Hi, we want a plush puppy for next autumn's range that listens to a child and moves. Age three and up. It should know about a dozen spoken commands, answer with sounds, react to a pat on the head, and sit, stand, stretch and dance on the spot with its paws on the floor. Sitting down should take a second at most, or children think it hasn't heard. It has to hear the next command over its own noise, and it must feel like a soft animal, with big sparkly eyes. Plan for 60,000 a year.

It goes in a shelf box with 330 x 240 x 280 mm inside (length, width, height), and a small child carries it, so stay under 800 g with batteries. Ordinary AA cells, behind a door that only a tool opens. It has to pass EN 71 and ASTM F963. Our own abuse list: 90 N pull on eyes and nose, 70 N forward push high on the back of the head, 70 N on the battery door, 40 N sideways on a paw, and 70 N on one paw while the other one of that pair is held. Children will also force the legs while they move, and nothing may break. No pinched fingers, and no carpet fluff in the works.

We're a consumer brand and have it made under contract. It sells at about 50 euros, so I need it out of the factory for under 14. The maker is a normal toy factory: sewing, moulding, spraying, printing and electronics assembly in house, with local suppliers for castings, turned and sheet-metal parts, springs, rubber, foam, motors and packaging. Spend tooling money where it saves on every piece, and don't give me two of something where one would do.

The designer's answer:

**What the postures ask of the legs**

The box allows 330 mm of length, of which the dog takes about 283. With head and tail taken off, about 160 mm is left for a hard torso. I put the shoulder and hip axes 85 mm above the floor and 110 mm apart.

In the deepest sit the hips turn 52° and the torso tips back 13°. The hind heels then touch the floor about 60 mm ahead of the hips. If they carry the whole dog, at an estimated 630 g, the hip shaft needs 0.63 × 9.81 × 0.060 = 0.37 N m. The shoulders carry upright legs, but get the same drive.

**Two motors, not four or one**

A motor for each leg would allow a real gait, which nobody asks for. Each gearbox with its sensor takes 39 mm of the torso's 41 mm inner width and 72 mm of its length, so four don't fit.

One motor with a fixed link is cheaper. But a sit wants hip and shoulder at -52° and -13°, and a stretch wants +50° and -5°. The hip changes sign and the shoulder doesn't, so no fixed ratio gives both. A cam could, but it would freeze the dance.

So each pair of legs shares one shaft and one motor. The rear gearbox is the front one turned round: one set of tools makes both, which serves the cost aim.

**A quiet 357 to 1**

A 24 mm can motor gives 2.5 mN m at 8,000 rpm on 6 V. A belt stage of 19/7.6, three gear stages of 42/12 and one of 40/12 make 357 to 1. At an assumed 55% efficiency the shaft gets 0.0025 × 357 × 0.55 = 0.49 N m; I rate it at 0.45. It turns at 22 rpm, or 134°/s, so 52° takes 0.4 s.

A gear on the motor shaft would be the loudest mesh, in a toy that has to listen. A 1.5 mm round rubber belt takes that stage. The later wheels are moulded, alternately in acetal and PA6, and all but the output wheel run on 2 mm steel pins. Modules are 0.5, and 0.8 at the output.

**A clutch for rough hands**

Without a clutch, a child who forces a leg drives the train backward through 357 to 1. The output wheel therefore carries six 45° ramps, which a spring presses into a notched PA6 disc keyed to the shaft.

The spring gives about 41 N, at a mean ramp radius of 8.25 mm. That is 0.34 N m without friction; greased friction should raise the slip point to about 0.7 N m. At 0.7 the belt pulls 0.7 / 357 / 0.55 / 0.0038 = 0.94 N. I expect 1.3 N from it once it has relaxed.

**One steel shaft from paw to paw**

No clutch lies between left and right. 70 N on one paw, 70 mm below the axis, puts 4.9 N m through the shaft. At a clip groove, 4 mm across, that is 4,900 / 12.6 = 390 MPa in shear. A sideways 40 N bends the same section with 2.8 N m, or 446 MPa. Untreated C45 would yield, so the 5 mm hexagon is hardened and tempered to a yield strength of about 800 MPa.

An acetal hub takes the hexagon over 26 mm and passes the torque to the ABS leg on a 10 mm hexagon. One corner of each hexagon is cut back, so legs and position sensor go on one way only. The sensor is a potentiometer, so the puppy knows its posture at switch-on.

**A narrow frame under a soft body**

A hard torso as wide as the finished dog would form a scissor with the legs. The ABS torso is only 44 mm wide, with 1.3 mm walls, and the hard paws pass it with less than 5 mm between them; near the hubs the gap is wider. Above the legs there is only cloth and wadding, which give way. A 26 mm disc on each hub covers the shaft hole against fluff, and the gear case is closed.

The tail is undriven: a TPU whip trapped between the torso halves, which springs back.

**Head, eyes and nose**

Two pillars of the skull pass through the neck. The 70 N push acts about 79 mm above them, so 5.5 N m falls on pillars 19.6 mm apart. That is 280 N, or 140 N on each side of the neck. On 1.3 × 8.3 mm of wall it makes 13 MPa, before the ribs and the fitted floor help.

Eyes and nose have 5 mm ABS posts, heat-staked behind a washer. 90 N shears the 1.5 mm stake at 90 / (π × 5 × 1.5) = 3.8 MPa.

**A coat that doesn't tie the legs**

If the legs were sewn to the coat at its hem, 19 mm below the axis, a sit would drag that seam 17 mm and load the motor. So each leg has its own plush sleeve, glued at the cuff, which swings between the hanging body panel and a slippery tricot lining. Two tricot yokes above the legs close the coat and keep the wadding in.

**Cells, board and wires**

Four AA cells give the motor's 6 V and lie low in the belly. Ribs beside each plus contact keep a reversed cell off it. A resettable fuse links the second and third cells, and a slide switch cuts everything.

The main board sits on the battery box. Its five sockets all differ, so each plug fills only its own, and all face the open side of the torso. The microphone is in the head, about 136 mm from the nearer motor. The head's wires pass through the hollow neck, and no wire crosses a moving joint.

**How 60,000 a year are made**

Frame, gears, hubs and eyes are injection moulded. Shells part in the middle plane and have draft; their pillars are cored from outside to keep the sections thin. Left and right legs share their halves, so eight halves need four shapes. Contacts are stamped and plated, springs coiled, and shafts cut from drawn hexagon bar. Plush is cut flat, sewn and turned; tricot is die-cut. Motors, belts, pins, clips, screws, switches, speaker and sensors are bought.

**Order of assembly, and service**

Each clutch is clipped shut on its shaft first, so the gear case later closes against no spring. Wheels and motor are stacked in the cover, the belt is stretched on in the open, then the case goes on and the position sensor follows. Gearboxes, battery box, speaker and tail go into the right torso half, and the left half closes it. The head follows, then the coat, wadding, and legs under the turned-up hem. Afterwards little more than the cells and the legs can be changed without opening a seam. I accept that at this price.

**Check against the brief**

- Box: met, at about 283 × 207 × 246 mm in 330 × 240 × 280 mm.
- Mass: 630 g by estimate, perhaps 710 g if the cloth comes heavy; to be weighed, against 800 g.
- Postures: to be tested. The angles lie within the legs' range, but the hind paws must slide, also on carpet. At 710 g the hips need about 0.42 N m of their 0.45, before friction at the paws. That acts some 60 mm below the hips, so a coefficient of 0.1 already adds 0.04 N m. The hind paws' share of the weight must be worked out, and the belt stage geared lower if the sum stays above 0.45.
- Sitting within a second: to be tested. It takes 0.4 s at rated speed, but friction at the paws and tired cells slow it.
- Commands, sounds, pat, and hearing over the motors: to be tested.
- Softness: to be tested with children.
- Big sparkly eyes: met, 28 mm across, with a ring of glitter lacquer.
- AA cells and a door that needs a tool: met, with two captive screws.
- Eyes and nose at 90 N: to be tested. The stake sees only 3.8 MPa, but the cloth round the posts has to hold too.
- Head and door at 70 N: to be tested. The door's longer span sees 70 × 65 / 4 = 1,140 N mm, carried by its ridges and lips.
- Paw loads: missed at the sole, and to be tested once mended. I estimate 50 MPa in the acetal hub and 30 MPa in the ABS leg under the twist, which leaves little in hand. At the sole, 85 mm below the axis, the same 70 N makes 61 and 36 MPa, and 474 MPa in the shaft's groove, which yields in shear at about 460. So before release shaft and hub need thicker hexagons, and the shaft larger clips, whose grooves leave more than 4 mm of steel. The model has neither yet.
- Forced legs: to be tested. The clutch's slip point depends on its grease; if it strays from 0.7 N m, the spring must change.
- Fingers: missed, and to be tested once mended. The gap beside the torso widens near the hubs, and in a full sit the hind toes touch the forelegs' fur. Either can pinch a finger, so before release the torso's wall must rise round each shaft until less than 5 mm is left beside the leg, and the shoulder and hip axes must move apart, for which the box has the length, until a full sit leaves a finger room between hind toes and forelegs. Both have still to be worked out. At the edge of the hub discs about 8 mm is left beside the forelegs and 11 mm beside the hind legs, so the wall must rise there by some 4 and 7 mm, at the hips right down to the torso's lower edge, and discs, lining and gusset must be shaped to it. A 12 mm finger needs about 15 mm more between the axes. The hip gearbox has only 3 mm behind it, so torso, coat and tail must grow too, to about 298 mm over all, and the angles of sit and stretch must be found again. The model has neither change yet: its wall doesn't rise round the shafts, and its axes are still 110 mm apart.
- Fluff: to be tested.
- EN 71 and ASTM F963: to be tested.
- Next autumn, at 60,000 a year: not shown. The maker must give dates and output for the tools, counted from the mended drawings.
- Cost: not costed; the maker's prices must come to less than 14 euros before tools are ordered. The repeated gearbox, shared leg halves and moulded gears serve it.

design.py (build123d, millimetres) builds the pieces and their assembly, and ends with product, the parts list, where each made piece names the folder of its shop programs. Its other words: bodies: what moves as one, the first standing still; joins: how the copies of a body hold; joints: a tree, each at 0 in the pose drawn; holds_by: the pair that keeps a setting, or hand, or load; couples: gears, screws, belts and cables; cables: drawn only; order: each copy with the way it comes from, and how far; show: about six seconds of the product at work; along: threaded on before the wire is fixed; slings: cloth or cord fast to two bodies; in_place: wound, tied or threaded where it sits; yearly: how many are made in a year; spec: the ratings, loads, sizes and flows of such a product; turn: leaves its place by turning; drives: what moves each axis. Part 1 of 3:

FILE: design.py
"""Voice-controlled plush puppy: a moulded frame with two gearmotors, in a sewn skin. X is forward, Y the dog's left, Z up."""
import math
from bisect import bisect
from functools import cache
from itertools import accumulate

from build123d import *


# ---------------------------------------------------------------- skeleton
AXIS_Z, SHOULDER_X, HIP_X = 85, 58, -52
FRONT_Y, HIND_Y = 38, 40  # from the middle to a leg
NECK_TILT = 18
NECK = Plane((51.5, 0, 121)).rotated((0, NECK_TILT, 0))
TAIL_ROOT, TAIL_SWING = (-77, 0, 122), 20

# ---------------------------------------------------------------- skin
# A row is one section of a sculpted body: x and z of its two ends on the middle plane, its half width,
# how full it is at either end (2: an ellipse, 8: nearly square), and where along it it is widest.
# Plush is cut flat with a seam allowance, sewn inside out and turned; each piece is drawn in the shape that the form then gives it, its darts and pile left off
PLUSH, TRICOT, RIBBON = 1.5, 0.5, 0.5
DOME_TIP = 2.5
BODY_ROWS = ((-52, 37, 62, 37, 15, 3.6, 3.6), (-66, 45, 75, 45, 33, 3.8, 3.8), (-77, 56, 85, 56, 48, 4, 4.2), (-81, 68, 90, 68, 54, 4.2, 4.2),
             (-81, 86, 91, 82, 53, 3.8, 3.8), (-80, 106, 90, 93, 50, 3, 3.1), (-69, 125, 88, 100, 46, 2.7, 2.8), (-40, 135, 86, 105, 41, 2.5, 2.4),
             (-4, 133, 85, 108, 36, 2.2, 2.2), (16, 133, 85, 112, 35, 2, 2), (25, 139, 88, 120, 34, 2, 2))
# Creases and swellings of the loose skin: from, to, width, height.
BODY_FOLDS = (((-34, -45, 114), (14, -48, 60), 5.5, -3), ((-46, -52, 98), (-4, -47, 56), 5.5, -3), ((-16, -42, 120), (20, -53, 76), 5.5, -2.2),
              ((38, -38, 118), (50, -50, 96), 5.5, -2.8), ((84, -24, 98), (82, -36, 70), 5, -1.6), ((90, 0, 96), (89, 0, 66), 4, -0.4),
              ((24, -53, 78), (26, -46, 56), 5, -2), ((-52, -53, 72), (-52, -53, 88), 16, 4), ((60, -52, 76), (60, -52, 86), 14, 2), ((-73, 0, 120), (-73, 0, 120), 14, 3))
# The coat is one closed bag: body panels, yokes, lining and gusset. Below the yokes the panels hang free, and the legs, in sleeves of their own,
# swing between them and the lining and lift the hem as they go. No seam turns with a leg or ties one pair to the other
HEM_Z, FLANK_HEM = 66, ((-28, 66), (-20, 45), (30, 45), (38, 66))  # the turned hem: arches over the legs, and the flank
YOKE_Z, YOKE_X = 106, (-73.5, 77.7)  # the yokes meet behind and before the torso
LINING_FOOT, DIP_X, LINING_DIP = 63, 76, 97  # the lining is lower at the chest
GUSSET_ROWS = ((1, 42, 1, 42, 0, 8, 8), (-69, 42, 71, 42, 19, 12, 12), (-73, 45, 75, 45, 22, 12, 10), (-77, 55, 84, 55, 24, 12, 10),
               (-78, 65, 88, 65, 24, 14, 14), (-78, 74, 88, 74, 24, 14, 14))
GUSSET_TOP, BELLY_Z = 68, 42
FLAP_X, FLAP, TAPE_X, TAPE = -2, (131, 30.6, 3), 40, (20, 25)  # the flap's middle, length, width and corner radius, and its fastener
HEAD_ROWS = ((17, 124, 82, 103, 33, 2, 2), (20, 133, 86, 112, 34, 2, 2), (21, 141, 91, 121, 38, 2, 2.1), (18, 151, 108, 133, 51, 2.1, 2.3, 0.55),
             (15, 168, 118, 158, 61, 2.2, 2.4, 0.6), (14, 190, 120, 187, 66, 2.2, 2.3, 0.62), (18, 213, 117, 212, 62, 2.2, 2.2, 0.6),
             (31, 232, 106, 231, 48, 2.1, 2.2, 0.56), (50, 242, 88, 242, 25, 2, 2), (69, 245, 69, 245, 0, 2, 2))
HEAD_SEAM = Plane(NECK.from_local_coords((-5, 0, 0)), x_dir=(0, 1, 0), z_dir=NECK.x_dir)
MUZZLE_ROWS = ((92, 132, 108, 193, 31, 2.4, 2, 0.42), (106, 130, 121, 191, 32, 2.4, 1.9, 0.4), (121, 131, 134, 185, 29, 2.3, 1.9, 0.4),
               (133, 139, 142, 178, 23, 2.2, 2, 0.44), (142, 150, 146, 171, 12, 2, 2), (146, 160, 146, 160, 0, 2, 2))
MUZZLE_TILT = 12
MUZZLE_SEAM = Plane((108.5, 0, 160)).rotated((0, 90 + MUZZLE_TILT, 0))
SMILE = ((16.5, 155.5), (11, 151.5), (5, 149.8), (0, 149.5))  # y and z from the corner of the mouth to its middle
LIP_TOP, THREAD_D = 160, 1.8
EAR_ROWS = ((-8, 75, -6, 90, 15, 2.7, 2.7), (3, 75, 8, 89, 17, 2.7, 2.7), (12, 69, 22, 82, 21, 2.8, 2.8), (21, 55, 37, 66, 25, 3, 3), (29, 38, 48, 46, 28, 3, 3),
            (35, 23, 54, 28, 30, 3, 3), (38, 11, 57, 13, 27, 3, 3), (40, 3, 56, 3, 18, 2.8, 2.8), (48, 0, 48, 0, 0, 2.6, 2.6))
EAR_ROOT, EAR_DROP, EAR_PITCH, EAR_LEAN = (63, 46, 222), 81, 10, 22
EAR_SEAM = Plane((4, 0, EAR_DROP + 2)).rotated((0, 90 - EAR_LEAN, 0))
FRONT_SLEEVE_ROWS = ((7, 0.1, 7, 0.1, 0, 2.4, 2.4), (-7, 0.6, 21, 0.6, 11, 2.4, 2.4), (-16, 3, 31, 3, 19, 2.4, 2.4, 0.45), (-19, 9, 34, 9, 21, 2.4, 2.3, 0.45),
                     (-19, 17, 31, 17, 21, 2.4, 2.2, 0.42), (-20, 27, 21, 26, 19, 2.4, 2.3), (-21, 39, 21, 38, 19, 2.5, 2.4),
                     (-29, 52, 23, 52, 17, 2.6, 2.6), (-32, 62, 22, 62, 14, 2.7, 2.6), (-25, 70, 19, 70, 11, 2.6, 2.4), (-16.5, 76, 14.5, 76, 8.3, 2.4, 2.4),
                     (-12, 82, 11, 82, 6, 2.4, 2.4))
HIND_SLEEVE_ROWS = ((-3, 0.1, -3, 0.1, 0, 2.4, 2.4), (-18, 0.6, 13, 0.6, 12, 2.4, 2.4), (-27, 3, 23, 3, 20, 2.4, 2.4, 0.45), (-30, 10, 26, 9, 22, 2.5, 2.3, 0.45),
                    (-29, 19, 25, 18, 21, 2.5, 2.2, 0.45), (-24, 30, 24, 28, 19, 2.4, 2.3), (-20, 42, 31, 40, 18, 2.4, 2.4),
                    (-20, 54, 36, 53, 16, 2.5, 2.6), (-18, 63, 34, 63, 13, 2.4, 2.8), (-16, 70, 27, 70, 10, 2.4, 2.6), (-13.5, 76, 17.5, 76, 7.8, 2.4, 2.4),
                    (-11, 82, 12, 82, 6, 2.4, 2.4))
SLEEVE_TOP = 76  # the cuff fits the leg closely, under its hub, and its back seam is closed once it is on
FRONT_SLEEVE_FOLDS = (((-12, -16, 50), (14, -15, 42), 4.5, -1.6), ((8, -17, 27), (21, 0, 25), 4.5, -1.6), ((-22, -12, 60), (16, -12, 57), 4.5, 1))
HIND_SLEEVE_FOLDS = (((6, -18, 34), (24, -4, 26), 5, -1.8), ((-22, -10, 38), (-4, -18, 42), 4.5, -1.4), ((14, -15, 56), (18, -14, 36), 5, -1.4))
TAIL_ROWS = ((-44, 131, -66, 100, 17, 2, 2), (-63, 148, -83, 113, 17, 2, 2), (-83, 157, -97, 119, 18, 2, 2), (-101, 159, -109, 122, 18, 2, 2),
             (-118, 154, -121, 125, 15, 2, 2), (-130, 139, -130, 139, 0, 2, 2))
TAIL_RISE = 42
TAIL_SEAM = Plane((-67.5, 0, 120)).rotated((0, TAIL_RISE - 90, 0))
COLLAR_D, COLLAR_WIDE, COLLAR_RIBS, COLLAR_RIB = 77, 15, 150, 0.08

# ---------------------------------------------------------------- eyes and nose
EYE = Plane((110, -26, 194), z_dir=(1, -0.85, 0.1))  # the right eye's seat
IRIS_D, PUPIL_D, EYE_HIGH, EYE_RIM, IRIS_FLOOR = 28, 21, 5, 1.2, 1.1
STEM_D, STEM_CORE, STEM_HOLE = 5, 2.2, 5.2  # the posts of eyes and nose
LOCK_WASHER, STAKE = (12, 0.8), (7.5, 1.5)  # the post is heat-staked behind its washer: 330 N in shear against a pull of 90 N
EYE_GRIP, NOSE_GRIP = PLUSH, PLUSH  # from the seat to the washer
NOSE_ROWS = ((-2, -10, -2, 9, 12, 1.8, 2.8, 0.62), (2, -9.7, 2, 8.8, 11.6, 1.8, 2.8, 0.62), (5.5, -8.3, 5.5, 7.8, 10.2, 1.8, 2.6, 0.62),
             (8.4, -5.2, 8.4, 5.4, 7, 1.9, 2.4, 0.6), (9.8, 0, 9.8, 0, 0, 2, 2, 0.55))
NOSE = Plane((143.4, 0, 169.7)).rotated((0, -14, 0))
NOSTRIL_Y, NOSTRIL_D, NOSE_WALL = 4.6, 5, 2.9
NOSE_FOLDS = (((-2, -9.5, -4.5), (6, -6, -3.5), 2, -1.2), ((9.4, 0, -3), (3, 0, -9.5), 1.3, -0.25))  # the crease under each wing, and the groove down the middle

# ---------------------------------------------------------------- gearboxes
# In a gearbox X runs from the output shaft toward the dog's middle, Y up and Z along the shaft. The rear one is the front one turned round.
BOXES = (Plane((SHOULDER_X, 0, AXIS_Z), x_dir=(-1, 0, 0), z_dir=(0, 1, 0)), Plane((HIP_X, 0, AXIS_Z), x_dir=(1, 0, 0), z_dir=(0, -1, 0)))
DRAFT, SLIGHT_DRAFT, PIN_DRAFT, PLAY = 1, 0.7, 0.55, 0.1
SEAT_LAND, ABS_LAND = 8, 3  # how far a keyed seat runs without draft in acetal or nylon, and in ABS
FINE, COARSE = 0.5, 0.8  # modules
PINION_TEETH, WHEEL_TEETH, OUTPUT_TEETH = 12, 42, 40
PRESSURE_ANGLE, SHIFT, ADDENDUM, BACKLASH = 20, 0.25, 1, 0.12
MOTOR_PITCH_D, PULLEY_PITCH_D, BELT, BELT_Z, PULLEY_WIDE = 7.6, 19, 1.5, -15.5, 4.2
VEE_ANGLE, VEE_DEEP = 40, 1.1  # the pulleys' groove, and how far it reaches each side of the pitch circle
RATIO = PULLEY_PITCH_D / MOTOR_PITCH_D * (WHEEL_TEETH / PINION_TEETH) ** 3 * OUTPUT_TEETH / PINION_TEETH
OUTPUT_ANGLE, TRAIN_ANGLE, BELT_SPAN = 87, -8, 24.5
NEAR_PIN = Vector(COARSE * (PINION_TEETH + OUTPUT_TEETH) / 2, 0).rotate(Axis.Z, OUTPUT_ANGLE)
FAR_PIN = NEAR_PIN + Vector(FINE * (PINION_TEETH + WHEEL_TEETH) / 2, 0).rotate(Axis.Z, TRAIN_ANGLE)
MOTOR_AT = FAR_PIN + Vector(BELT_SPAN, 0).rotate(Axis.Z, TRAIN_ANGLE)
# Along its pin each cluster has its underside, the step to its pinion, and its top. Each stack has three gaps of END_FLOAT.
PULLEY_Z, FIRST_Z, SECOND_Z, THIRD_Z, OUTPUT_Z = (-17.6, -13.4, -9.3), (-12.6, -10, -5.2), (-9.1, -5.9, 0.4), (-5, -0.4, 7.7), (1.4, 7.7)
END_FLOAT, THRUST_LAND, GATE_AT = 0.2, (3.4, 0.4), 2.3  # the top of each cluster is a narrow land, with the gate's stub beside and below it
PIN_D, PIN_LONG, PIN_Z, WHEEL_BORE, PIN_BOSS, WEB = 2, 32, -18.5, 2.15, 4.6, 1.8
PIN_FIT, PIN_MOUTH = 0.03, (0.3, 0.7)  # the pins are so much tight in the cover and free in the case; the lead-in of each
MOTOR_D, MOTOR_LONG, MOTOR_Z, MOTOR_BOSS, MOTOR_SHAFT, MOTOR_FLAT, MOTOR_TAGS, TAG_COLLAR = 24, 27, -11.5, 6.2, 2, 0.4, 8.5, (2.4, 4)
CASE_DEEP, COVER_HIGH, CASE_WALL = 19.5, 11, 1.5
OUTPUT_ROOM, WHEEL_ROOM, MOTOR_ROOM = 17.6, 11.8, 12.4  # radii at the parting
CASE_SCREWS, LUG_D, LUG_DEEP, LUG_HIGH = ((22.8, -4), (48.8, 29), (-14.6, 17.4)), 5.4, 8.2, 2.5
MOUNTS, MOUNT_D, MOUNT_THICK = ((-12.5, -20.5), (30, 32.5)), 8, 2
SMALL_SCREW, SMALL_PILOT, SMALL_CLEAR = 2.2, 1.65, 2.5
HEX, SHAFT_HALF, SHAFT_TAP, SHAFT_DRILL, SHAFT_CHAMFER = 5, 47, 8, 10.5, 0.6  # hardened hexagon bar, tapped M3; it ends flush with the legs' hubs
SHAFT_KEY = 2.2  # one corner is milled back to this, so that sensor and legs go on in one position only
CLIP_D, CLIP_THICK, GROOVE_D, GROOVE_WIDE = 9, 0.7, 4, 0.8  # DIN 6799 4
BUSH_D, BUSH_FLANGE, BUSH_THICK, BUSH_LONG, BUSH_PILOT = 9.6, 16, 1.5, 3.6, (11.4, 2)  # the clips pass through the journals' holes
CLIP_SEATS = (-CASE_DEEP - 0.3, OUTPUT_Z[1] + BUSH_LONG, CASE_DEEP + 0.3)  # the face of each groove that is nearer the middle
# The clutch's disc stands still on the hexagon, and the output wheel slides: a disc that slid there would lock under its own torque.
CLUTCH_Z, CLUTCH_D, CLUTCH_THICK, CLUTCH_HUB, CLUTCH_SLEEVE, WHEEL_HUB = OUTPUT_Z[0] + 2, 21, 2.8, 12.4, 7.8, (11.2, 6)
DOGS, DOG_RADII, DOG_BASE, DOG_HIGH, DOG_RAMP = 6, (6.5, 10), 4.4, 1.2, 45
CLUTCH_SPRING = {"wire": 1.5, "outer": 15, "active_coils": 3.5, "free_length": 24.5}  # 41 N, and 48 N on top of the ramps: greased, it slips at 0.7 N m
SPRING_Z = (CLIP_SEATS[0] + BUSH_LONG, OUTPUT_Z[0])
SENSOR_BOARD, SENSOR_MIDDLE, SENSOR_Z, SENSOR_SCREWS = (28, 29, 1.2), 3, 13.2, ((0, -11.5), (0, 11.5))
SENSOR_PADS, SENSOR_HOLE, POT_D, POT_HIGH, POT_ROTOR, POT_FLOAT = [(13.5, 3.6 * k) for k in (-1, 0, 1)], 7, 15, 5, 9, 0.15  # the rotor floats, and bears no leg load

# ---------------------------------------------------------------- frame
WALL, TORSO_WALL, SKULL_WALL, SKULL_FLOOR, RIB = 1.5, 1.3, 1.2, 1.8, 1.1
TORSO_SIDE = ((-75.5, 57, 10), (84.5, 57, 10), (84.5, 97, 10), (73, 112, 10), (77, 156, 7), (37, 156, 7), (32, 125, 5), (-57, 125, 14), (-75.5, 104, 14))  # x, z, radius
TORSO_HALF, TORSO_EDGE, SHAFT_HOLE, SHAFT_PAD = 22, 5, 9.8, (28, 2)
DOCK_SIDE, DOCK_HALF = ((-82, 115.5, 3), (-52, 115.5, 3), (-52, 121, 3), (-68, 128.5, 6), (-82, 128.5, 3)), 4.2
TAIL_CORE, TAIL_PIN, TAIL_BEND, TAIL_LONG, TAIL_ANGLE, TAIL_END = (3.4, 4.6), 3, 9, 38, 27, 9
POST_D, POST_BORE, SPIGOT_D, SPIGOT_IN, POST_SEAT, POST_GRIP = 7.8, 5.4, 5.2, 1, 3, 7.6
SCREW, PILOT, CLEAR = 2.6, 2.05, 2.9
TORSO_POSTS = [(p.X, p.Z, MOUNT_THICK) for box in BOXES for p in map(box.from_local_coords, MOUNTS)] + [(54, 129, 0)]  # x, z, half of what it clamps
NECK_POSTS, NECK_SHOULDER, NECK_BOX, WIRE_HOLE = ((47, 146, 0), (66, 141, 0)), 11, 9.4, (57, 8)
SKULL_POSTS, SKULL_UNDER, SKULL_RIM, SKULL_TOP = (*NECK_POSTS, (94, 217, 0), (32, 205, 0), (97, 142, 0)), 4.5, 12, 239.5
FRONT_LEG_ROWS = ((7, 0, 7, 0, 0, 2.4, 2.4), (-7, 1.6, 21, 1.6, 10, 2.4, 2.4), (-15, 6, 30, 6, 14, 2.4, 2.3), (-16, 15, 28, 15, 14, 2.4, 2.2),
                  (-17, 27, 16, 25, 14, 2.4, 2.3), (-18, 39, 18, 38, 14, 2.4, 2.4), (-20, 52, 19, 52, 13, 2.4, 2.4), (-18, 64, 18, 64, 10.5, 2.4, 2.4),
                  (-15, 76, 13, 76, 7, 2.4, 2.4), (-12, 87, 12, 87, 5, 2.4, 2.4), (-8, 95, 8, 95, 4.4, 2.4, 2.4), (0, 96.5, 0, 96.5, 0, 2.4, 2.4))
HIND_LEG_ROWS = ((-3, 0, -3, 0, 0, 2.4, 2.4), (-17, 1.6, 12, 1.6, 10, 2.4, 2.4), (-26, 7, 21, 7, 14, 2.4, 2.3), (-26, 18, 21, 18, 14, 2.4, 2.2),
                 (-21, 30, 19, 28, 14, 2.4, 2.3), (-17, 42, 19, 40, 14, 2.4, 2.4), (-17, 54, 19, 53, 12, 2.4, 2.4), (-15, 65, 19, 65, 9, 2.4, 2.4),
                 (-12, 76, 16, 76, 6.5, 2.4, 2.4), (-11, 87, 12, 87, 5, 2.4, 2.4), (-8, 95, 8, 95, 4.4, 2.4, 2.4), (0, 96.5, 0, 96.5, 0, 2.4, 2.4))
LEG_POSTS, HUB_D, HUB_ROOT, SOLE_Z = ((0, 18, 0), (2, 50, 0)), 16, 3.5, 2.3
FRONT_HUB, HIND_HUB = SHAFT_HALF - FRONT_Y, SHAFT_HALF - HIND_Y  # half of a hub's length
DISC_D, DISC_THICK, DISC_TUBE, DISC_FOOT, DISC_Z = 26, 1.5, 9.4, CLIP_SEATS[2] + CLIP_THICK, TORSO_HALF + 0.4
# No clutch lies between left and right: 70 N on one paw against the other is 4.9 N m, with about 50 MPa on the acetal and 30 MPa on the ABS.
SPLINE, SPLINE_KEY, SPLINE_SHOULDER, SPLINE_END = 10, 4.8, 11.8, SHAFT_HALF - 2 * PLAY
LEG_WASHER = (12, 1)

# ---------------------------------------------------------------- electrics
CELL_D, CELL_LONG, CELL_NUB, CELL_Y, CELL_Z = 14.3, 50.3, (5.1, 1.2), 7.4, 55.6  # IEC LR6 (AA): the bay takes 14.5 x 50.5
# The battery box is drawn about its middle. It has a bay of two cells each side of a well for switch and door screw; the rear bay is the front one turned round.
BOX_X, BAY_X, BAY_HALF, BAY_Z, BOX_WALL, BOX_HALF = 3, (4.9, 59.9), 15.1, (48, 62.9), 1.5, 17
ROOF_Z, BOX_FOOT, WELL_HALF, DECK_Z, FLANGE = BAY_Z[1] + BOX_WALL, BELLY_Z + PLUSH, 3.6, 50.5, (80, 39.6)
POLE_RIB = (1.1, 1.3, 51.5)  # height, width and lower end of the ribs beside each plus contact: a nub passes between them, a cell's flat end doesn't
DOOR_THICK, DOOR_TAB, DOOR_BAR, DOOR_RECESS, DOOR_WINDOW = 2.5, (3.3, 9, 1.9), 3.5, (6, 1), (6, 9)
DOOR_SCREWS, DOOR_LIP, RIDGE = ((0, -9.5), (-65.3, 0)), (1.2, 4), (48, 2, 5, 6)  # ridge: length, width, height, draft
INSERT, INSERT_TOP, KEEPER = (4, 4), 54.5, (5.5, 0.4)  # the M3 inserts, and the washers that keep the screws in the door
STRIP, STRIP_RADIUS, CONTACT_WIDE, CONTACT_Z, CROSSBAR_Z, TAG = 0.38, 0.4, 6, 51.7, (48.7, 51.2), (3, 3.5)  # tag: width, and length on the roof
CELL_SPRING = {"wire": 0.5, "outer": 5.6, "active_coils": 3, "free_length": 7.5}
CELL_SPRING_LONG = BAY_X[1] - BAY_X[0] - 2 * STRIP - CELL_LONG
FUSE, FUSE_STRAP = (8, 4.5, 0.9), (17.6, 3, 0.2)
SWITCH_Y, SWITCH, SWITCH_PLATE, SWITCH_HOLES, SWITCH_KNOB, SWITCH_THROW = 4.6, (5.7, 11, 5), (19.5, 0.5), 15, (3, 5.8), 3
MAIN_BOARD, MAIN_BOARD_AT = (70, 33, 1.2), (BOX_X, -3, 69.4)
BOARD_SCREWS, BOARD_RESTS = ((-30.5, -9), (30.5, -9)), ((-28, 14), (26, 14))
# Side-entry JST sockets along the board's left edge, no two alike: series, poles, x.
SOCKETS = {"battery": ("XH", 2, -4), "speaker": ("PH", 2, 30), "head": ("PH", 4, 20.5), "shoulder": ("PH", 5, 8), "hip": ("PH", 6, -20)}
JST = {"PH": (2, 1.9, 7.6, 4.8, 2), "XH": (2.5, 2.4, 11.5, 6.1, 2.3)}  # pitch, width beyond the poles, depth, height, and how far the plug stands out
SOCKET_WALL, PLUG_IN = 0.6, 4.8
SPEAKER_AT, SPEAKER_D, SPEAKER_RIM, SPEAKER_MAGNET, SOUND_SLOTS = (82.6, 0, 81), 29, 2.2, (14, 2), (5, 4, 2, 9)  # slots: count, pitch, width, half length
MIC_AT, MIC = (112, 0, 200), (11, 5.5)
PAT_AT, PAT, PAT_CAP, PAT_LEGS = (69, 0, 233.7), (8, 8, 4), (4, 7), (8.4, 3.4)
PAT_CLOSES, PAT_TRAVEL = 0.6, 1.5  # the plunger stands 1.2 out of the skull: more than closes the contact, less than its full travel


UP, DOWN = (Align.CENTER, Align.CENTER, Align.MIN), (Align.CENTER, Align.CENTER, Align.MAX)
KEY_UP = Rot(0, 0, 90)  # when the dog stands the shafts' keys point up, and the sensors are within their tracks from end to end of the legs' range


def mirrored(right):
    with BuildPart() as left:
        mirror(right, Plane.XZ)
    return left.part


# ---------------------------------------------------------------- sculpted bodies
def section(row, count):
    """Points at even steps along the right half (y < 0) of one row, from its point a to its point b."""
    xa, za, xb, zb, half, full_a, full_b, widest = row
    long, fine, out = math.hypot(xb - xa, zb - za), [], []
    for k in range(361):
        c, s = math.cos(math.radians(k / 2)), round(math.sin(math.radians(k / 2)), 9)
        power = 2 / (full_a if c > 0 else full_b)
        fine.append((widest - math.copysign(abs(c) ** power, c) * (widest if c > 0 else 1 - widest), half * s ** power))
    run = [0, *accumulate(math.hypot((b[0] - a[0]) * long, b[1] - a[1]) for a, b in zip(fine, fine[1:]))]
    for k in range(count + 1):
        i = min(bisect(run, s := run[-1] * k / count), 360)
        f, wide = (a + (b - a) * (s - run[i - 1]) / (run[i] - run[i - 1]) for a, b in zip(fine[i - 1], fine[i]))
        out.append(Vector(xa + (xb - xa) * f, -round(wide, 9), za + (zb - za) * f))
    return out


def stations(rows, count):
    """Rows at even steps, on smooth curves through the given ones. A row without width closes that end as a dome."""
    rows = [(*row, 0.5)[:8] for row in rows]
    past = lambda end, r: (r[2], r[3], r[0], r[1], -r[4], *r[5:]) if end[4] == 0 else [2 * a - b for a, b in zip(end, r)]
    rows = [past(rows[0], rows[1]), *rows, past(rows[-1], rows[-2])]
    steps = [math.dist(a[:5], b[:5]) for a, b in zip(rows, rows[1:])]
    rates = [[(v - u) / h for u, v in zip(a, b)] for a, b, h in zip(rows, rows[1:], steps)]
    slopes = [[(p * k + q * h) / (h + k) if p * q > 0 else 0 for p, q in zip(a, b)] for a, b, h, k in zip(rates, rates[1:], steps, steps[1:])]
    rows, run, out = rows[1:-1], [0, *accumulate(steps[1:-1])], []
    first, last = DOME_TIP * (rows[0][4] == 0), run[-1] - DOME_TIP * (rows[-1][4] == 0)
    for i in range(count):
        k = min(bisect(run, s := first + (last - first) * i / (count - 1)), len(run) - 1)
        h = run[k] - run[k - 1]
        t = (s - run[k - 1]) / h
        out.append([(1 + 2 * t) * (1 - t) ** 2 * a + t * (1 - t) ** 2 * h * p + t * t * (3 - 2 * t) * b + t * t * (t - 1) * h * q
                    for a, b, p, q in zip(rows[k - 1], rows[k], slopes[k - 1], slopes[k])])
    return out


def lifted(grid, lift):
    """The grid with each point moved outward by lift(x, y, z)."""
    twin, normals = lambda p: Vector(p.X, -p.Y, p.Z), []
    for below, ring, above in zip(grid[:1] + grid, grid, grid[1:] + grid[-1:]):
        round_it = [twin(ring[1]), *ring, twin(ring[-2])]
        normals.append([(b - a).cross(d - c).normalized() for a, b, c, d in zip(below, above, round_it, round_it[2:])])
    outward = -math.copysign(1, normals[len(grid) // 2][len(grid[0]) // 2].Y)
    return [[p + n * (outward * lift(p.X, p.Y, p.Z)) for p, n in zip(ring, ways)] for ring, ways in zip(grid, normals)]


def fold(a, b, wide, high):
    """A ridge (or a crease, if high is negative) from a to b."""
    run = [v - u for u, v in zip(a, b)]

    def lift(*p):
        f = min(max(sum((v - u) * r for u, v, r in zip(a, p, run)) / max(math.hypot(*run) ** 2, 1), 0), 1)
        return high * math.exp(-(math.dist(p, [u + r * f for u, r in zip(a, run)]) / wide) ** 2)
    return lambda x, y, z: lift(x, y, z) + lift(x, -y, z)


def socket(seat, flat, wide):
    """Draws the surface in to the plane seat within the radius flat, and lets it go by the radius wide."""
    def lift(x, y, z):
        off = Vector(x, y, z) - seat.origin
        high = off.dot(seat.z_dir)
        f = min(max((wide - (off - seat.z_dir * high).length) / (wide - flat), 0), 1)
        return -max(high, 0) * f * f * (3 - 2 * f)
    return lift


def tufts(high, wide=18, long=50, bare=(0, 0, 0)):
    """The pile lies in locks that are wide across and long downward. At z = 0 it is pressed flat, and round the point bare it is shorn."""
    def lift(x, y, z):
        waves = ((math.cos(2.4 * k) * x - math.sin(2.4 * k) * y) / wide * (0.7 + k / 18) + math.sin(1.7 * k) * z / long + k * k / 7 for k in range(12))
        return high * min(abs(z) / 12, math.dist(tuple(bare), (x, y, z)) / 40, 1) ** 2 * sum(math.sin(2 * math.pi * w) for w in waves) / 5
    return lift


@cache
def surface(rows, mesh, details):
    """The points of a sculpted body's right half. mesh: rings, and steps along each; details: folds, sockets and tufts."""
    return lifted([section(row, mesh[1]) for row in stations(rows, mesh[0])], lambda *p: sum(detail(*p) for detail in details))


@cache
def sculpt(form, depth=0.0, half=False, draft=0.0):
    """The solid that lies depth under a form's surface, or only its right half, which with draft leaves a mould along -Y."""
    grid = lifted(surface(*form), lambda x, y, z: y * math.tan(math.radians(draft)) - depth)
    for end, near in ((grid[0], grid[1]), (grid[-1], grid[-2])):  # each end ring is flat, and shaped like its neighbour
        chord, middle = near[-1] - near[0], (end[0] + end[-1]) / 2
        wide = min(p.Y for p in end) / min(p.Y for p in near)
        span = end[-1] - end[0] if wide > 0.6 else chord * wide
        end[:] = [middle + span * ((p - near[0]).dot(chord) / chord.dot(chord) - 0.5) + Vector(0, p.Y * wide, 0) for p in near]
    rings = [Edge.make_spline(ring, None if draft else [(0, ring[1].Y, 0), (0, -ring[-2].Y, 0)], parameters=list(range(len(ring))), scale=False) for ring in grid]
    side = Shell.make_loft([Wire([ring]) for ring in rings]).face()
    rails, ends = side.edges().sort_by(lambda e: abs((e @ 0.5).Y))[:2], side.edges().sort_by(lambda e: abs((e @ 0.5).Y))[2:]
    closers = [Edge.make_line(e @ 0, e @ 1) if half else e.mirror(Plane.XZ) for e in ends]
    other = Face(Wire([*rails, *closers])) if half else side.mirror(Plane.XZ)
    return Solid(Shell([side, other, *(Face(Wire(pair)) for pair in zip(ends, closers))])).fix()


# ---------------------------------------------------------------- the skin
PILE = tufts(0.75)
BODY = (BODY_ROWS, (40, 56), (*(fold(*f) for f in BODY_FOLDS), PILE))
GUSSET = (GUSSET_ROWS, (32, 56), ())
HEAD = (HEAD_ROWS, (36, 44), (socket(EYE, 13, 38), tufts(0.5, bare=EYE.origin)))
MUZZLE = (MUZZLE_ROWS, (24, 24), (socket(Plane(NOSE.origin, z_dir=NOSE.x_dir), 9, 16),))
EAR = (EAR_ROWS, (32, 22), (tufts(0.6),))
FRONT_SLEEVE, HIND_SLEEVE = ((rows, (36, 24), (*(fold(*f) for f in folds), tufts(0.75, bare=(0, 0, SLEEVE_TOP))))
                             for rows, folds in ((FRONT_SLEEVE_ROWS, FRONT_SLEEVE_FOLDS), (HIND_SLEEVE_ROWS, HIND_SLEEVE_FOLDS)))
TAIL = (TAIL_ROWS, (20, 14), (tufts(0.6),))
SNOUT, CREASED_SNOUT = (NOSE_ROWS, (12, 14), ()), (NOSE_ROWS, (14, 30), tuple(fold(*f) for f in NOSE_FOLDS))


def under(z):
    return Plane((0, 0, z), x_dir=(1, 0, 0), z_dir=(0, 0, -1))


def panel(form, thick, *seams):
    """Cloth in the shape of a form, from seam to seam."""
    with BuildPart() as cloth:
        add(sculpt(form))
        for seam in seams:
            split(bisect_by=seam)
        add(sculpt(form, thick), mode=Mode.SUBTRACT)
    return cloth.part


def body_pattern():
    """The outline of a body panel from the side: hem, neck seam and the opening for the tail."""
    throat, nape = (NECK.from_local_coords((d, 0, 0)) for d in (60, -60))
    dock, croup = (TAIL_SEAM.from_local_coords((d, 0, 3)) for d in (-40, 45))
    with BuildSketch() as pattern:
        Polygon((dock.X, HEM_Z), *FLANK_HEM, (throat.X, HEM_Z), *((p.X, p.Z) for p in (throat, nape, croup, dock)), align=None)
    return pattern.sketch


@cache
def make_body_skin_right():
    with BuildPart() as skin:
        add(sculpt(BODY, half=True))
        extrude(Plane.XZ * body_pattern(), 70, mode=Mode.INTERSECT)
        add(sculpt(BODY, PLUSH, half=True), mode=Mode.SUBTRACT)
    return skin.part


def make_body_skin_left():
    return mirrored(make_body_skin_right())


def flap_outline():
    with BuildSketch() as outline:
        with Locations((FLAP_X, 0)):
            RectangleRounded(*FLAP)
    return outline.sketch


def make_gusset():
    """The strip of skin from the chest between the legs to the rump, open under the battery door."""
    with BuildPart() as gusset:
        add(panel(GUSSET, PLUSH, under(GUSSET_TOP)))
        extrude(flap_outline(), GUSSET_TOP, mode=Mode.SUBTRACT)
    return gusset.part


def make_belly_flap():
    with BuildPart() as flap:
        extrude(flap_outline(), PLUSH)
    return flap.part


def make_lining():
    """A band of slippery tricot round the torso, from the gusset up to the yokes, with holes for the legs' discs."""
    rear, front = TORSO_SIDE[0][0], TORSO_SIDE[2][0]
    with BuildPart() as lining:
        with BuildSketch(Plane.XY.offset(LINING_FOOT)):
            with Locations(((rear + front) / 2, 0)):
                for grow, mode in ((PLAY + TRICOT, Mode.ADD), (PLAY, Mode.SUBTRACT)):
                    RectangleRounded(front - rear + 2 * grow, 2 * (TORSO_HALF + grow), TORSO_EDGE + grow, mode=mode)
        extrude(amount=YOKE_Z - LINING_FOOT)
        with BuildSketch(Plane.XZ):
            with Locations((SHOULDER_X, AXIS_Z), (HIP_X, AXIS_Z)):
                Circle(DISC_D / 2 + 1)
            with Locations((DIP_X, LINING_DIP)):
                Rectangle(20, 20, align=Align.MIN)
        extrude(amount=2 * TORSO_HALF, both=True, mode=Mode.SUBTRACT)
    return lining.part


def yoke_edge():
    """The right yoke's corners: along its seam on the inside of the body panel from rump to chest, and back round the torso, where two have a radius."""
    inside = lifted(surface(*BODY), lambda *p: -PLUSH)
    level = [a + (b - a) * ((YOKE_Z - a.Z) / (b.Z - a.Z)) for line in zip(*inside) for a, b in zip(line, line[1:]) if a.Z < YOKE_Z <= b.Z]
    (rear, front), flank = YOKE_X, -TORSO_HALF - PLAY
    return [*((round(p.X, 1), round(p.Y, 1)) for p in level), (front, 0), (front, flank, TORSO_EDGE), (rear, flank, TORSO_EDGE), (rear, 0)]


@cache
def make_yoke():
    """Half a ring of tricot that roofs the legs' room, from the torso out to the body panel. The two together shut the wadding in all round."""
    corners = yoke_edge()
    with BuildPart() as yoke:
        with BuildSketch() as flat:
            Polygon(*(corner[:2] for corner in corners), align=None)
            for x, y, radius in (corner for corner in corners if len(corner) == 3):
                fillet(flat.vertices().sort_by_distance((x, y, 0))[0], radius)
        extrude(amount=TRICOT / 2, both=True)
    return yoke.part


def make_face_panel():
    with BuildPart() as face:
        add(panel(HEAD, PLUSH, NECK, HEAD_SEAM))
        with Locations(*EYES):
            Cylinder(STEM_HOLE / 2, 4 * PLUSH, mode=Mode.SUBTRACT)
    return face.part


def make_head_back():
    return panel(HEAD, PLUSH, NECK, -HEAD_SEAM)


def make_muzzle():
    with BuildPart() as muzzle:
        add(panel(MUZZLE, PLUSH, MUZZLE_SEAM))
        with Locations(NOSE):
            Cylinder(STEM_HOLE / 2, 8 * PLUSH, rotation=(0, 90, 0), mode=Mode.SUBTRACT)
    return muzzle.part


@cache
def make_ear():
    return panel(EAR, PLUSH, EAR_SEAM)


@cache
def make_front_sleeve():
    return panel(FRONT_SLEEVE, PLUSH, under(SLEEVE_TOP))


@cache
def make_hind_sleeve():
    return panel(HIND_SLEEVE, PLUSH, under(SLEEVE_TOP))


def make_tail_cover():
    return panel(TAIL, PLUSH, TAIL_SEAM)


def make_collar():
    with BuildPart() as collar:
        with BuildSketch():
            Polygon(*(Vector(COLLAR_D / 2 - COLLAR_RIB * (k % 2), 0).rotate(Axis.Z, 180 * k / COLLAR_RIBS) for k in range(2 * COLLAR_RIBS)), align=None)
            Circle(COLLAR_D / 2 - RIBBON, mode=Mode.SUBTRACT)
        extrude(amount=COLLAR_WIDE / 2, both=True)
    return collar.part


def make_mouth():
    """Satin stitch: two lips and the line up to the nose."""
    def on_muzzle(y, z):
        return max((p for p, _ in sculpt(MUZZLE).find_intersection_points(Axis((0, y, z), (1, 0, 0)))), key=lambda p: p.X)
    middle = SMILE[-1][1]
    lines = [[(y, z) for y, z in SMILE] + [(-y, z) for y, z in SMILE[-2::-1]], [(0.1, middle + (LIP_TOP - middle) * k / 3) for k in range(4)]]
    with BuildPart() as mouth:
        for line, d in zip(lines, (THREAD_D, THREAD_D - 0.3)):
            path = Edge.make_spline([on_muzzle(*p) for p in line])
            with BuildSketch(Plane(path @ 0, z_dir=path % 0)):
                Circle(d / 2)
            sweep(path=path)
    return mouth.part


# ---------------------------------------------------------------- eyes and nose, each on a post through the cloth
EYES = [EYE.location, Plane((EYE.origin.X, -EYE.origin.Y, EYE.origin.Z), z_dir=(EYE.z_dir.X, -EYE.z_dir.Y, EYE.z_dir.Z)).location]


def eyeball():
    """Half the section of the whole eye."""
    with BuildSketch(Plane.XZ) as half:
        with BuildLine():
            Polyline((0, EYE_HIGH), (0, 0), (IRIS_D / 2, 0), (IRIS_D / 2, EYE_RIM))
            TangentArc((0, EYE_HIGH), (IRIS_D / 2, EYE_RIM), tangent=(1, 0))
        make_face()
    return half.sketch


def stem(root, grip, staked, core_end):
    """A post with its washer's seat at grip, and the pin that cores it. As moulded it is as much longer as its head takes."""
    neck, (head_d, head_high) = grip + LOCK_WASHER[1], STAKE
    long = neck + head_high * (1 if staked else (head_d ** 2 - STEM_CORE ** 2) / (STEM_D ** 2 - STEM_CORE ** 2))
    with BuildPart() as post:
        add(boss(STEM_D - 2 * long * math.tan(math.radians(PIN_DRAFT)), root, -long, PIN_DRAFT))
        if staked:
            add(ring(head_d, 0, -long, -neck))
        chamfer(post.edges().sort_by(Axis.Z)[0], 0.3)
    return post.part, boss(STEM_CORE, -long, core_end, PIN_DRAFT)


@cache
def make_iris():
    """The glitter ring: a dish round the pupil."""
    with BuildPart() as iris:
        revolve(eyeball(), Axis.Z)
        with Locations((0, 0, IRIS_FLOOR)):
            Cylinder(PUPIL_D / 2 + 2 * PLAY, EYE_HIGH, align=UP, mode=Mode.SUBTRACT)
        Cylinder(STEM_D / 2 + PLAY, EYE_HIGH, align=UP, mode=Mode.SUBTRACT)
    return iris.part


def pupil_body(staked):
    post, core = stem(IRIS_FLOOR, EYE_GRIP, staked, EYE_HIGH - 2.5)
    with BuildPart() as pupil:
        revolve(eyeball(), Axis.Z)
        with Locations((0, 0, IRIS_FLOOR)):
            Cylinder(PUPIL_D / 2, EYE_HIGH, align=UP, mode=Mode.INTERSECT)
        add(post)
        add(core, mode=Mode.SUBTRACT)
    return pupil.part


@cache
def make_pupil():
    return pupil_body(True)


def nose_body(staked):
    """A hollow cap along X, with two nostrils."""
    tip = NOSE_ROWS[-1][0]
    post, core = stem(tip - NOSE_WALL + 0.5, NOSE_GRIP, staked, tip - NOSE_WALL - 0.5)
    with BuildPart() as nose:
        add(sculpt(CREASED_SNOUT))
        split(bisect_by=Plane.YZ)
        add(sculpt(SNOUT, NOSE_WALL), mode=Mode.SUBTRACT)
        with Locations(Plane.YZ):
            add(post)
            add(core, mode=Mode.SUBTRACT)
        with Locations(*((tip + 0.2, y, 0.3) for y in (-NOSTRIL_Y, NOSTRIL_Y))):
            Sphere(NOSTRIL_D / 2, mode=Mode.SUBTRACT)
    return nose.part


def make_nose():
    return nose_body(True)


@cache
def make_lock_washer():
    with BuildPart() as washer:
        Cylinder(LOCK_WASHER[0] / 2, LOCK_WASHER[1], align=DOWN)
        Cylinder(STEM_D / 2, LOCK_WASHER[1], align=DOWN, mode=Mode.SUBTRACT)
    return washer.part


# ---------------------------------------------------------------- gears, pulleys and clutch
@cache
def teeth(module, count, shift):
    """Involute teeth, the first of them along X."""
    pitch, angle = module * count / 2, math.radians(PRESSURE_ANGLE)
    base, root, tip = pitch * math.cos(angle), pitch + module * (shift - 1.25), pitch + module * (shift + ADDENDUM)
    involute = lambda r: math.tan(a := math.acos(min(base / r, 1))) - a
    thick = module * (math.pi / 2 + 2 * shift * math.tan(angle)) - BACKLASH / 2
    point = lambda r, k, side: Vector(r, 0).rotate(Axis.Z, 360 * k / count + side * math.degrees(thick / 2 / pitch + involute(pitch) - involute(r)))
    low = max(base, root)
    with BuildLine() as tooth:
        for side in (-1, 1):
            ThreePointArc(*(point(r, 0, side) for r in (low, (low + tip) / 2, tip)))
            if low > root:
                Line(point(root, 0, side), point(low, 0, side))
        Line(point(tip, 0, -1), point(tip, 0, 1))
        Line(point(root, 0, 1), point(root, 1, -1))
    with BuildSketch() as wheel:
        make_face([edge.rotate(Axis.Z, 360 * k / count) for k in range(count) for edge in tooth.edges()])
    return wheel.sketch


def at(z, sketch):
    return Plane.XY.offset(z) * sketch


def keyed_bar(flats, key, start, end, play=0.0, land=math.inf, taper=0.0):
    """A hexagon whose corner on +X is cut back to key. It runs straight for land, and from there narrows by taper."""
    long, way = abs(end - start), math.copysign(1, end - start)
    with BuildPart() as bar:
        with BuildSketch(Plane((0, 0, start), x_dir=(1, 0, 0), z_dir=(0, 0, way))):
            RegularPolygon((flats + play) / 2, 6, major_radius=False)
            with Locations((key + play / 2, 0)):
                Rectangle(flats, flats, align=(Align.MIN, Align.CENTER), mode=Mode.SUBTRACT)
        extrude(amount=min(long, land))
        if long > land:
            extrude(bar.faces().sort_by(lambda face: way * face.center().Z)[-1], long - land, taper=taper)
    return bar.part


def ring(outer, inner, low, high):
    with BuildPart() as tube:
        with BuildSketch(Plane.XY.offset(low)):
            Circle(outer / 2)
            if inner:
                Circle(inner / 2, mode=Mode.SUBTRACT)
        extrude(amount=high - low)
    return tube.part


def boss(d, root, tip, draft=DRAFT):
    """A round boss, d across at its tip, that widens toward its root."""
    with BuildPart() as cone:
        with Locations(Plane((0, 0, tip), z_dir=(0, 0, root - tip))):
            Cone(d / 2, d / 2 + abs(root - tip) * math.tan(math.radians(draft)), abs(root - tip), align=UP)
    return cone.part


def hex_bore(tip, mouth):
    """The pin that cores a seat for the shaft. A long seat has one from each end."""
    return keyed_bar(HEX, SHAFT_KEY, tip, mouth, PLAY / 2, SEAT_LAND, -PIN_DRAFT)


def pinion(module, low, top):
    with BuildPart() as gear:
        extrude(at(low, teeth(module, PINION_TEETH, SHIFT)), top - THRUST_LAND[1] - low, dir=(0, 0, 1))
        add(ring(THRUST_LAND[0], 0, low, top))
    return gear.part


def cluster(levels, pinion_module):
    """A wheel with the next stage's pinion, cored from below."""
    low, step, top = levels
    with BuildPart() as gear:
        extrude(at(low, teeth(FINE, WHEEL_TEETH, -SHIFT)), step - low, dir=(0, 0, 1))
        add(pinion(pinion_module, step, top))
        add(ring(FINE * WHEEL_TEETH - 4.6, PIN_BOSS + 0.6, low, step - WEB), mode=Mode.SUBTRACT)
        add(ring(WHEEL_BORE, 0, low, top), mode=Mode.SUBTRACT)
    return gear.part


@cache
def make_first_gear():
    return cluster(FIRST_Z, FINE)


@cache
def make_second_gear():
    return cluster(SECOND_Z, FINE)


@cache
def make_third_gear():
    return cluster(THIRD_Z, COARSE)


def vee_half(above):
    """Half the groove's width, so far above the pitch circle, on which the belt's middle lies."""
    slope = math.radians(VEE_ANGLE / 2)
    return BELT / 2 / math.cos(slope) + above * math.tan(slope)


def sheave(pitch_d):
    """A pulley's rim: the round belt wedges in a V, clear of its floor."""
    floor, lip, half = pitch_d / 2 - VEE_DEEP, pitch_d / 2 + VEE_DEEP, PULLEY_WIDE / 2
    side = [(0, half), (lip, half), (lip, vee_half(VEE_DEEP)), (floor, vee_half(-VEE_DEEP))]
    with BuildPart() as rim:
        with BuildSketch(Plane.XZ):
            Polygon(*((r, BELT_Z + z) for r, z in side), *((r, BELT_Z - z) for r, z in side[::-1]), align=None)
        revolve(axis=Axis.Z)
    return rim.part


def pulley_pins():
    """The hollow under the large pulley, and its bore."""
    low, step, top = PULLEY_Z
    return [ring(PULLEY_PITCH_D - 2 * VEE_DEEP - 3, 0, low, step - WEB), ring(WHEEL_BORE, 0, low, top)]


@cache
def make_pulley():
    with BuildPart() as pulley:
        add(sheave(PULLEY_PITCH_D))
        add(pinion(FINE, *PULLEY_Z[1:]))
        add(pulley_pins(), mode=Mode.SUBTRACT)
    return pulley.part


def flatted(d):
    """The section of the motor's shaft."""
    with BuildSketch() as section_d:
        Circle(d / 2)
        with Locations((d / 2 - MOTOR_FLAT, 0)):
            Rectangle(d, d, align=(Align.MIN, Align.CENTER), mode=Mode.SUBTRACT)
    return section_d.sketch


@cache
def make_motor_pulley():
    with BuildPart() as pulley:
        add(sheave(MOTOR_PITCH_D))
        extrude(at(BELT_Z, flatted(MOTOR_SHAFT - 0.05)), PULLEY_WIDE, both=True, mode=Mode.SUBTRACT)
    return pulley.part


def hull(a, ra, b, rb):
    """The outline of a band round two circles."""
    way, lean = (b - a).normalized(), math.degrees(math.acos((ra - rb) / (b - a).length))
    up, down = way.rotate(Axis.Z, lean), way.rotate(Axis.Z, -lean)
    with BuildSketch() as band:
        with BuildLine():
            ThreePointArc(a + up * ra, a - way * ra, a + down * ra)
            Line(a + down * ra, b + down * rb)
            ThreePointArc(b + down * rb, b + way * rb, b + up * rb)
            Line(b + up * rb, a + up * ra)
        make_face()
    return band.sketch


@cache
def make_belt():
    path = at(BELT_Z, hull(FAR_PIN, PULLEY_PITCH_D / 2, MOTOR_AT, MOTOR_PITCH_D / 2)).wire()
    with BuildPart() as belt:
        with BuildSketch(Plane(path @ 0, z_dir=path % 0)):
            Circle(BELT / 2)
        sweep(path=path)
    return belt.part


def dogs(high, inner, outer):
    """The clutch's ramps, which stand on the output wheel's web."""
    tip = DOG_BASE / 2 - high / math.tan(math.radians(DOG_RAMP))
    with BuildPart() as ramp:
        with BuildSketch(Plane.YZ.offset(inner)):
            Polygon((-DOG_BASE / 2, 0), (-tip, high), (tip, high), (DOG_BASE / 2, 0), align=None)
        extrude(amount=outer - inner)
    with BuildPart() as ramps:
        with Locations((0, 0, CLUTCH_Z)), PolarLocations(0, DOGS):
            add(ramp.part)
    return ramps.part


def clutch_sleeve(play=0.0):
    """The disc's round sleeve, or with play the output wheel's bore on it."""
    return boss(CLUTCH_SLEEVE + play, CLUTCH_Z, OUTPUT_Z[0] - WHEEL_HUB[1], PIN_DRAFT)


@cache
def make_output_gear():
    """It runs on the sleeve of the clutch's disc, and the spring presses its ramps into that disc."""
    low, top = OUTPUT_Z
    with BuildPart() as gear:
        extrude(at(low, teeth(COARSE, OUTPUT_TEETH, -SHIFT)), top - low, dir=(0, 0, 1))
        add(boss(COARSE * OUTPUT_TEETH - 6.6, top, CLUTCH_Z), mode=Mode.SUBTRACT)
        add(boss(WHEEL_HUB[0], low, low - WHEEL_HUB[1]))
        add(dogs(DOG_HIGH, *DOG_RADII))
        add(clutch_sleeve(1.5 * PLAY), mode=Mode.SUBTRACT)
    return gear.part


def clutch_notches():
    return dogs(DOG_HIGH + 0.2, DOG_RADII[0] - 0.3, CLUTCH_D / 2 + 1)


@cache
def make_clutch_disc():
    """It lies in the wheel's hollow, bears on a clip, and is the shaft's journal in the cover."""
    back, shoulder = CLUTCH_Z + CLUTCH_THICK, OUTPUT_Z[1] + BUSH_THICK
    with BuildPart() as disc:
        add(boss(CLUTCH_D, CLUTCH_Z, back))
        add(boss(CLUTCH_HUB, back, shoulder))
        add(ring(BUSH_D, 0, shoulder, CLIP_SEATS[1]))
        add(clutch_sleeve())
        chamfer(disc.edges().sort_by(Axis.Z)[-1], 0.4)
        add([clutch_notches(), hex_bore(CLUTCH_Z, OUTPUT_Z[0] - WHEEL_HUB[1]), hex_bore(CLUTCH_Z, CLIP_SEATS[1])], mode=Mode.SUBTRACT)
    return disc.part


def coil(spring, fitted):
    return ring(spring["outer"], spring["outer"] - 2 * spring["wire"], 0, fitted)


@cache
def make_clutch_spring():
    return coil(CLUTCH_SPRING, SPRING_Z[1] - SPRING_Z[0])


@cache
def make_bush():
    """It seats and centres the clutch's spring, and makes the hexagon round where it runs in the case."""
    with BuildPart() as bush:
        Cylinder(BUSH_FLANGE / 2, BUSH_THICK, align=UP)
        Cylinder(BUSH_D / 2, BUSH_LONG, align=UP)
        add(boss(BUSH_PILOT[0], 0, -BUSH_PILOT[1]))
        chamfer([bush.edges().sort_by(Axis.Z)[k] for k in (0, -1)], 0.4)
        add(hex_bore(-BUSH_PILOT[1], BUSH_LONG), mode=Mode.SUBTRACT)
    return bush.part


@cache
def make_shaft():
    corner = HEX / 2 / math.cos(math.pi / 6)
    with BuildPart() as shaft:
        add(keyed_bar(HEX, SHAFT_KEY, -SHAFT_HALF, SHAFT_HALF))
        for seat in CLIP_SEATS:
            add(ring(CLIP_D, GROOVE_D, seat, seat + math.copysign(GROOVE_WIDE, seat)), mode=Mode.SUBTRACT)
        for end in (-1, 1):
            face, floor = end * SHAFT_HALF, end * (SHAFT_HALF - SHAFT_DRILL)
            with BuildSketch(Plane.XZ):
                Polygon((corner - SHAFT_CHAMFER, face), (corner + 1, face), (corner + 1, face - end * (SHAFT_CHAMFER + 1)), align=None)
            revolve(axis=Axis.Z, mode=Mode.SUBTRACT)
            add(ring(3, 0, face, face - end * SHAFT_TAP), mode=Mode.SUBTRACT)
            add(ring(2.5, 0, face, floor), mode=Mode.SUBTRACT)
    return shaft.part


# ---------------------------------------------------------------- gear case and cover
def case_outline(grow):
    """The room round wheels, belt and motor at the parting, grown by a wall."""
    with BuildSketch() as outline:
        add(hull(NEAR_PIN, WHEEL_ROOM + grow, FAR_PIN, WHEEL_ROOM + grow))
        add(hull(FAR_PIN, WHEEL_ROOM - 0.6 + grow, MOTOR_AT, MOTOR_ROOM - 4.4 + grow))
        add(hull(Vector(), OUTPUT_ROOM + grow, FAR_PIN, WHEEL_ROOM - 2 + grow))
        with Locations(MOTOR_AT):
            Circle(MOTOR_ROOM + grow)
    return outline.sketch

@cache
def case_body(side, grow):
    """The case (side -1) or the cover (side 1) as a solid: its room, or that grown by a wall."""
    deep = (CASE_DEEP if side < 0 else COVER_HIGH) - CASE_WALL + grow
    with BuildPart() as body:
        outline = case_outline(grow)
        extrude(outline if side > 0 else -outline.face(), deep, taper=DRAFT)
        if side > 0:
            with Locations(MOTOR_AT):
                add(boss(2 * (MOTOR_ROOM + grow - 0.25), 1, MOTOR_Z + MOTOR_LONG + grow, SLIGHT_DRAFT))
    return body.part


def lugs(places, d, deep, flare):
    """Ears that stand out from the wall, each tied to the nearest wheel's side."""
    with BuildPart() as ears:
        for place in map(Vector, places):
            toward = min((Vector(), MOTOR_AT, FAR_PIN * 0.5), key=lambda c: (c - place).length) - place
            outline = hull(place, d / 2, place + toward.normalized() * 9, d / 2 + flare)
            extrude(outline if deep > 0 else -outline.face(), abs(deep), taper=DRAFT)
    return ears.part


def case_half(side, lug):
    with BuildPart() as half:
        add(case_body(side, CASE_WALL))
        add(lugs(CASE_SCREWS, LUG_D, side * lug, -0.5))
        add(lugs(MOUNTS, MOUNT_D, side * MOUNT_THICK, 1.5))
        add(case_body(side, 0), mode=Mode.SUBTRACT)
        with Locations(*MOUNTS):
            Cylinder(SPIGOT_D / 2 + PLAY, 2 * MOUNT_THICK, mode=Mode.SUBTRACT)
        Cylinder(BUSH_D / 2 + PLAY, 2 * CASE_DEEP, mode=Mode.SUBTRACT)
    return half.part


# Each pin, with the faces of its bosses in the case and in the cover.
PIN_BOSSES = ((NEAR_PIN, FIRST_Z[0] - END_FLOAT, THIRD_Z[2] + END_FLOAT), (FAR_PIN, PULLEY_Z[1] - WEB - END_FLOAT, SECOND_Z[2] + END_FLOAT))


def pin_seat(d, mouth, floor, lead):
    with BuildPart() as seat:
        add(ring(d, 0, mouth, floor))
        add(boss(d, mouth, mouth + math.copysign(lead, floor - mouth), 45))
    return seat.part


def case_holes():
    """Seats for the gear pins, with funnels that find them as the case is put on, and pilots for the screws."""
    with BuildPart() as holes:
        for pin, face, _ in PIN_BOSSES:
            with Locations(pin):
                add(pin_seat(PIN_D + 2 * PIN_FIT, face, PIN_Z - PLAY, PIN_MOUTH[1]))
        with Locations(*CASE_SCREWS):
            add(boss(SMALL_PILOT, 0, -LUG_DEEP, PIN_DRAFT))
    return holes.part


def cover_holes():
    with BuildPart() as holes:
        for pin, _, face in PIN_BOSSES:
            with Locations(pin):
                add(pin_seat(PIN_D - PIN_FIT, face, PIN_Z + PIN_LONG, PIN_MOUTH[0]))
        with Locations(*CASE_SCREWS):
            add(ring(SMALL_CLEAR, 0, 0, LUG_HIGH))
        with Locations(*SENSOR_SCREWS):
            add(boss(SMALL_PILOT, OUTPUT_Z[1], SENSOR_Z, PIN_DRAFT))
    return holes.part


@cache
def make_gear_case():
    floor = CASE_WALL - CASE_DEEP
    with BuildPart() as case:
        add(case_half(-1, LUG_DEEP))
        for pin, face, _ in PIN_BOSSES:
            with Locations(pin):
                add(boss(PIN_BOSS, floor, face))
        add(case_holes(), mode=Mode.SUBTRACT)
        with BuildSketch(Plane.XY.offset(floor)):  # the motor stands on four ribs, clear of its pulley
            with Locations(MOTOR_AT):
                with PolarLocations(MOTOR_D / 2 - 1.3, 4, TRAIN_ANGLE - 108, 288):
                    Rectangle(4.4, RIB + 0.3)
        extrude(amount=MOTOR_Z - floor, taper=DRAFT)
    return case.part


@cache
def make_gear_cover():
    roof = COVER_HIGH - CASE_WALL
    with BuildPart() as cover:
        add(case_half(1, LUG_HIGH))
        for pin, _, face in PIN_BOSSES:
            with Locations(pin):
                add(boss(PIN_BOSS, roof, face))
                add(boss(PIN_BOSS, COVER_HIGH, PIN_Z + PIN_LONG + 1.2))
        with Locations(*SENSOR_SCREWS):
            add(boss(LUG_D, COVER_HIGH, SENSOR_Z))
            add(boss(PIN_BOSS, roof, OUTPUT_Z[1] + 0.6))
        add(cover_holes(), mode=Mode.SUBTRACT)
        with BuildSketch(Plane.XY.offset(MOTOR_Z + MOTOR_LONG)):  # the motor's end boss, and its tags, which keep it from turning
            with Locations(MOTOR_AT):
                Circle(MOTOR_BOSS / 2 + PLAY)
                with GridLocations(2 * MOTOR_TAGS, 0, 2, 1):
                    Rectangle(*(size + 2 * PLAY for size in TAG_COLLAR))
        extrude(amount=CASE_WALL, mode=Mode.SUBTRACT)
    return cover.part


@cache
def make_position_board():
    with BuildPart() as board:
        with BuildSketch():
            with Locations((SENSOR_MIDDLE, 0)):
                RectangleRounded(*SENSOR_BOARD[:2], 3)
            Circle(SENSOR_HOLE / 2, mode=Mode.SUBTRACT)
            with Locations(*SENSOR_SCREWS):
                Circle(SMALL_CLEAR / 2, mode=Mode.SUBTRACT)
        extrude(amount=SENSOR_BOARD[2])
    return board.part


# ---------------------------------------------------------------- bought for the gearboxes
@cache
def make_motor_can():
    back = MOTOR_Z + MOTOR_LONG
    with BuildPart() as can:
        add(ring(MOTOR_D, 0, MOTOR_Z, back))
        chamfer(can.edges().filter_by(GeomType.CIRCLE), 0.6)
        add(ring(MOTOR_BOSS, 0, MOTOR_Z - 1.6, back + 1.5))
        with Locations((0, 0, back)):
            with GridLocations(2 * MOTOR_TAGS, 0, 2, 1):
                Box(*TAG_COLLAR, CASE_WALL, align=UP)
                Box(0.5, 2, CASE_WALL + 1.8, align=UP)
        add(ring(MOTOR_D - 7, 0, MOTOR_Z + 1.5, back - 2), mode=Mode.SUBTRACT)
        add(ring(MOTOR_SHAFT + 0.04, 0, MOTOR_Z - 2, back), mode=Mode.SUBTRACT)
    return can.part


@cache
def make_motor_rotor():
    back = MOTOR_Z + MOTOR_LONG
    with BuildPart() as rotor:
        extrude(at(BELT_Z, flatted(MOTOR_SHAFT)), PULLEY_WIDE / 2 + PLAY, both=True)
        add(ring(MOTOR_SHAFT, 0, BELT_Z + PULLEY_WIDE / 2 + PLAY, back - 0.2))
        add(ring(5, 0, MOTOR_Z + 1.6, back - 2.1))
        add(ring(MOTOR_D - 8, 0, MOTOR_Z + 4, back - 8))
    return rotor.part


@cache
def make_pot_body():
    with BuildPart() as body:
        Cylinder(POT_D / 2, POT_HIGH, align=UP)
        with Locations((-POT_D / 4, 0)):
            Box(POT_D / 2, 12.5, POT_HIGH, align=UP)
        add(ring(POT_ROTOR + 2 * POT_FLOAT, 0, 0, POT_HIGH), mode=Mode.SUBTRACT)
        add(ring(POT_ROTOR + 3 + 2 * POT_FLOAT, 0, 1.4, 3.6), mode=Mode.SUBTRACT)
    return body.part


@cache
def make_pot_rotor():
    with BuildPart() as rotor:
        add(ring(POT_ROTOR, 0, 0.3, POT_HIGH))
        add(ring(POT_ROTOR + 3, 0, 1.5, 3.5))
        add(keyed_bar(HEX, SHAFT_KEY, 0, POT_HIGH, PLAY), mode=Mode.SUBTRACT)
    return rotor.part


@cache
def make_gear_pin():
    with BuildPart() as pin:
        Cylinder(PIN_D / 2, PIN_LONG, align=UP)
        chamfer(pin.edges().filter_by(GeomType.CIRCLE), 0.2)
    return pin.part


@cache
def make_clip():
    with BuildPart() as clip:
        with BuildSketch():
            Circle(CLIP_D / 2)
            Circle(GROOVE_D / 2, mode=Mode.SUBTRACT)
            Polygon((0, -1.5), (CLIP_D, -3), (CLIP_D, 3), (0, 1.5), align=None, mode=Mode.SUBTRACT)
        extrude(amount=CLIP_THICK)
    return clip.part


@cache
def pan_screw(d, long, head_d, head_high, point=0.0):
    with BuildPart() as screw:
        Cylinder(head_d / 2, head_high, align=UP)
        fillet(screw.edges().sort_by(Axis.Z)[-1], head_high / 2)
        Cylinder(d / 2, long - point, align=DOWN)
        if point:
            with Locations((0, 0, point - long)):
                Cone(0, d / 2, point, align=DOWN)
        with Locations((0, 0, head_high)):
            with PolarLocations(0, 2, 0, 180):
                Box(head_d / 2, d / 4, head_high * 0.6, align=DOWN, mode=Mode.SUBTRACT)
    return screw.part


@cache
def make_shell_screw():
    return pan_screw(SCREW, 10, 4.9, 2.1, 2)


@cache
def make_case_screw():
    return pan_screw(SMALL_SCREW, 10, 4.2, 1.8, 1.7)


@cache
def make_board_screw():
    return pan_screw(SMALL_SCREW, 6, 4.2, 1.8, 1.7)


@cache
def make_leg_screw():
    return pan_screw(3, 6, 5.6, 2.4)


@cache
def make_door_screw():
    return pan_screw(3, 8, 5.6, 2.4)


@cache
def make_leg_washer():
    return ring(LEG_WASHER[0], 3.2, 0, LEG_WASHER[1])


@cache
def make_door_insert():
    return ring(INSERT[0], 3, -INSERT[1], 0)


@cache
def make_screw_keeper():
    return ring(KEEPER[0], 3, 0, KEEPER[1])
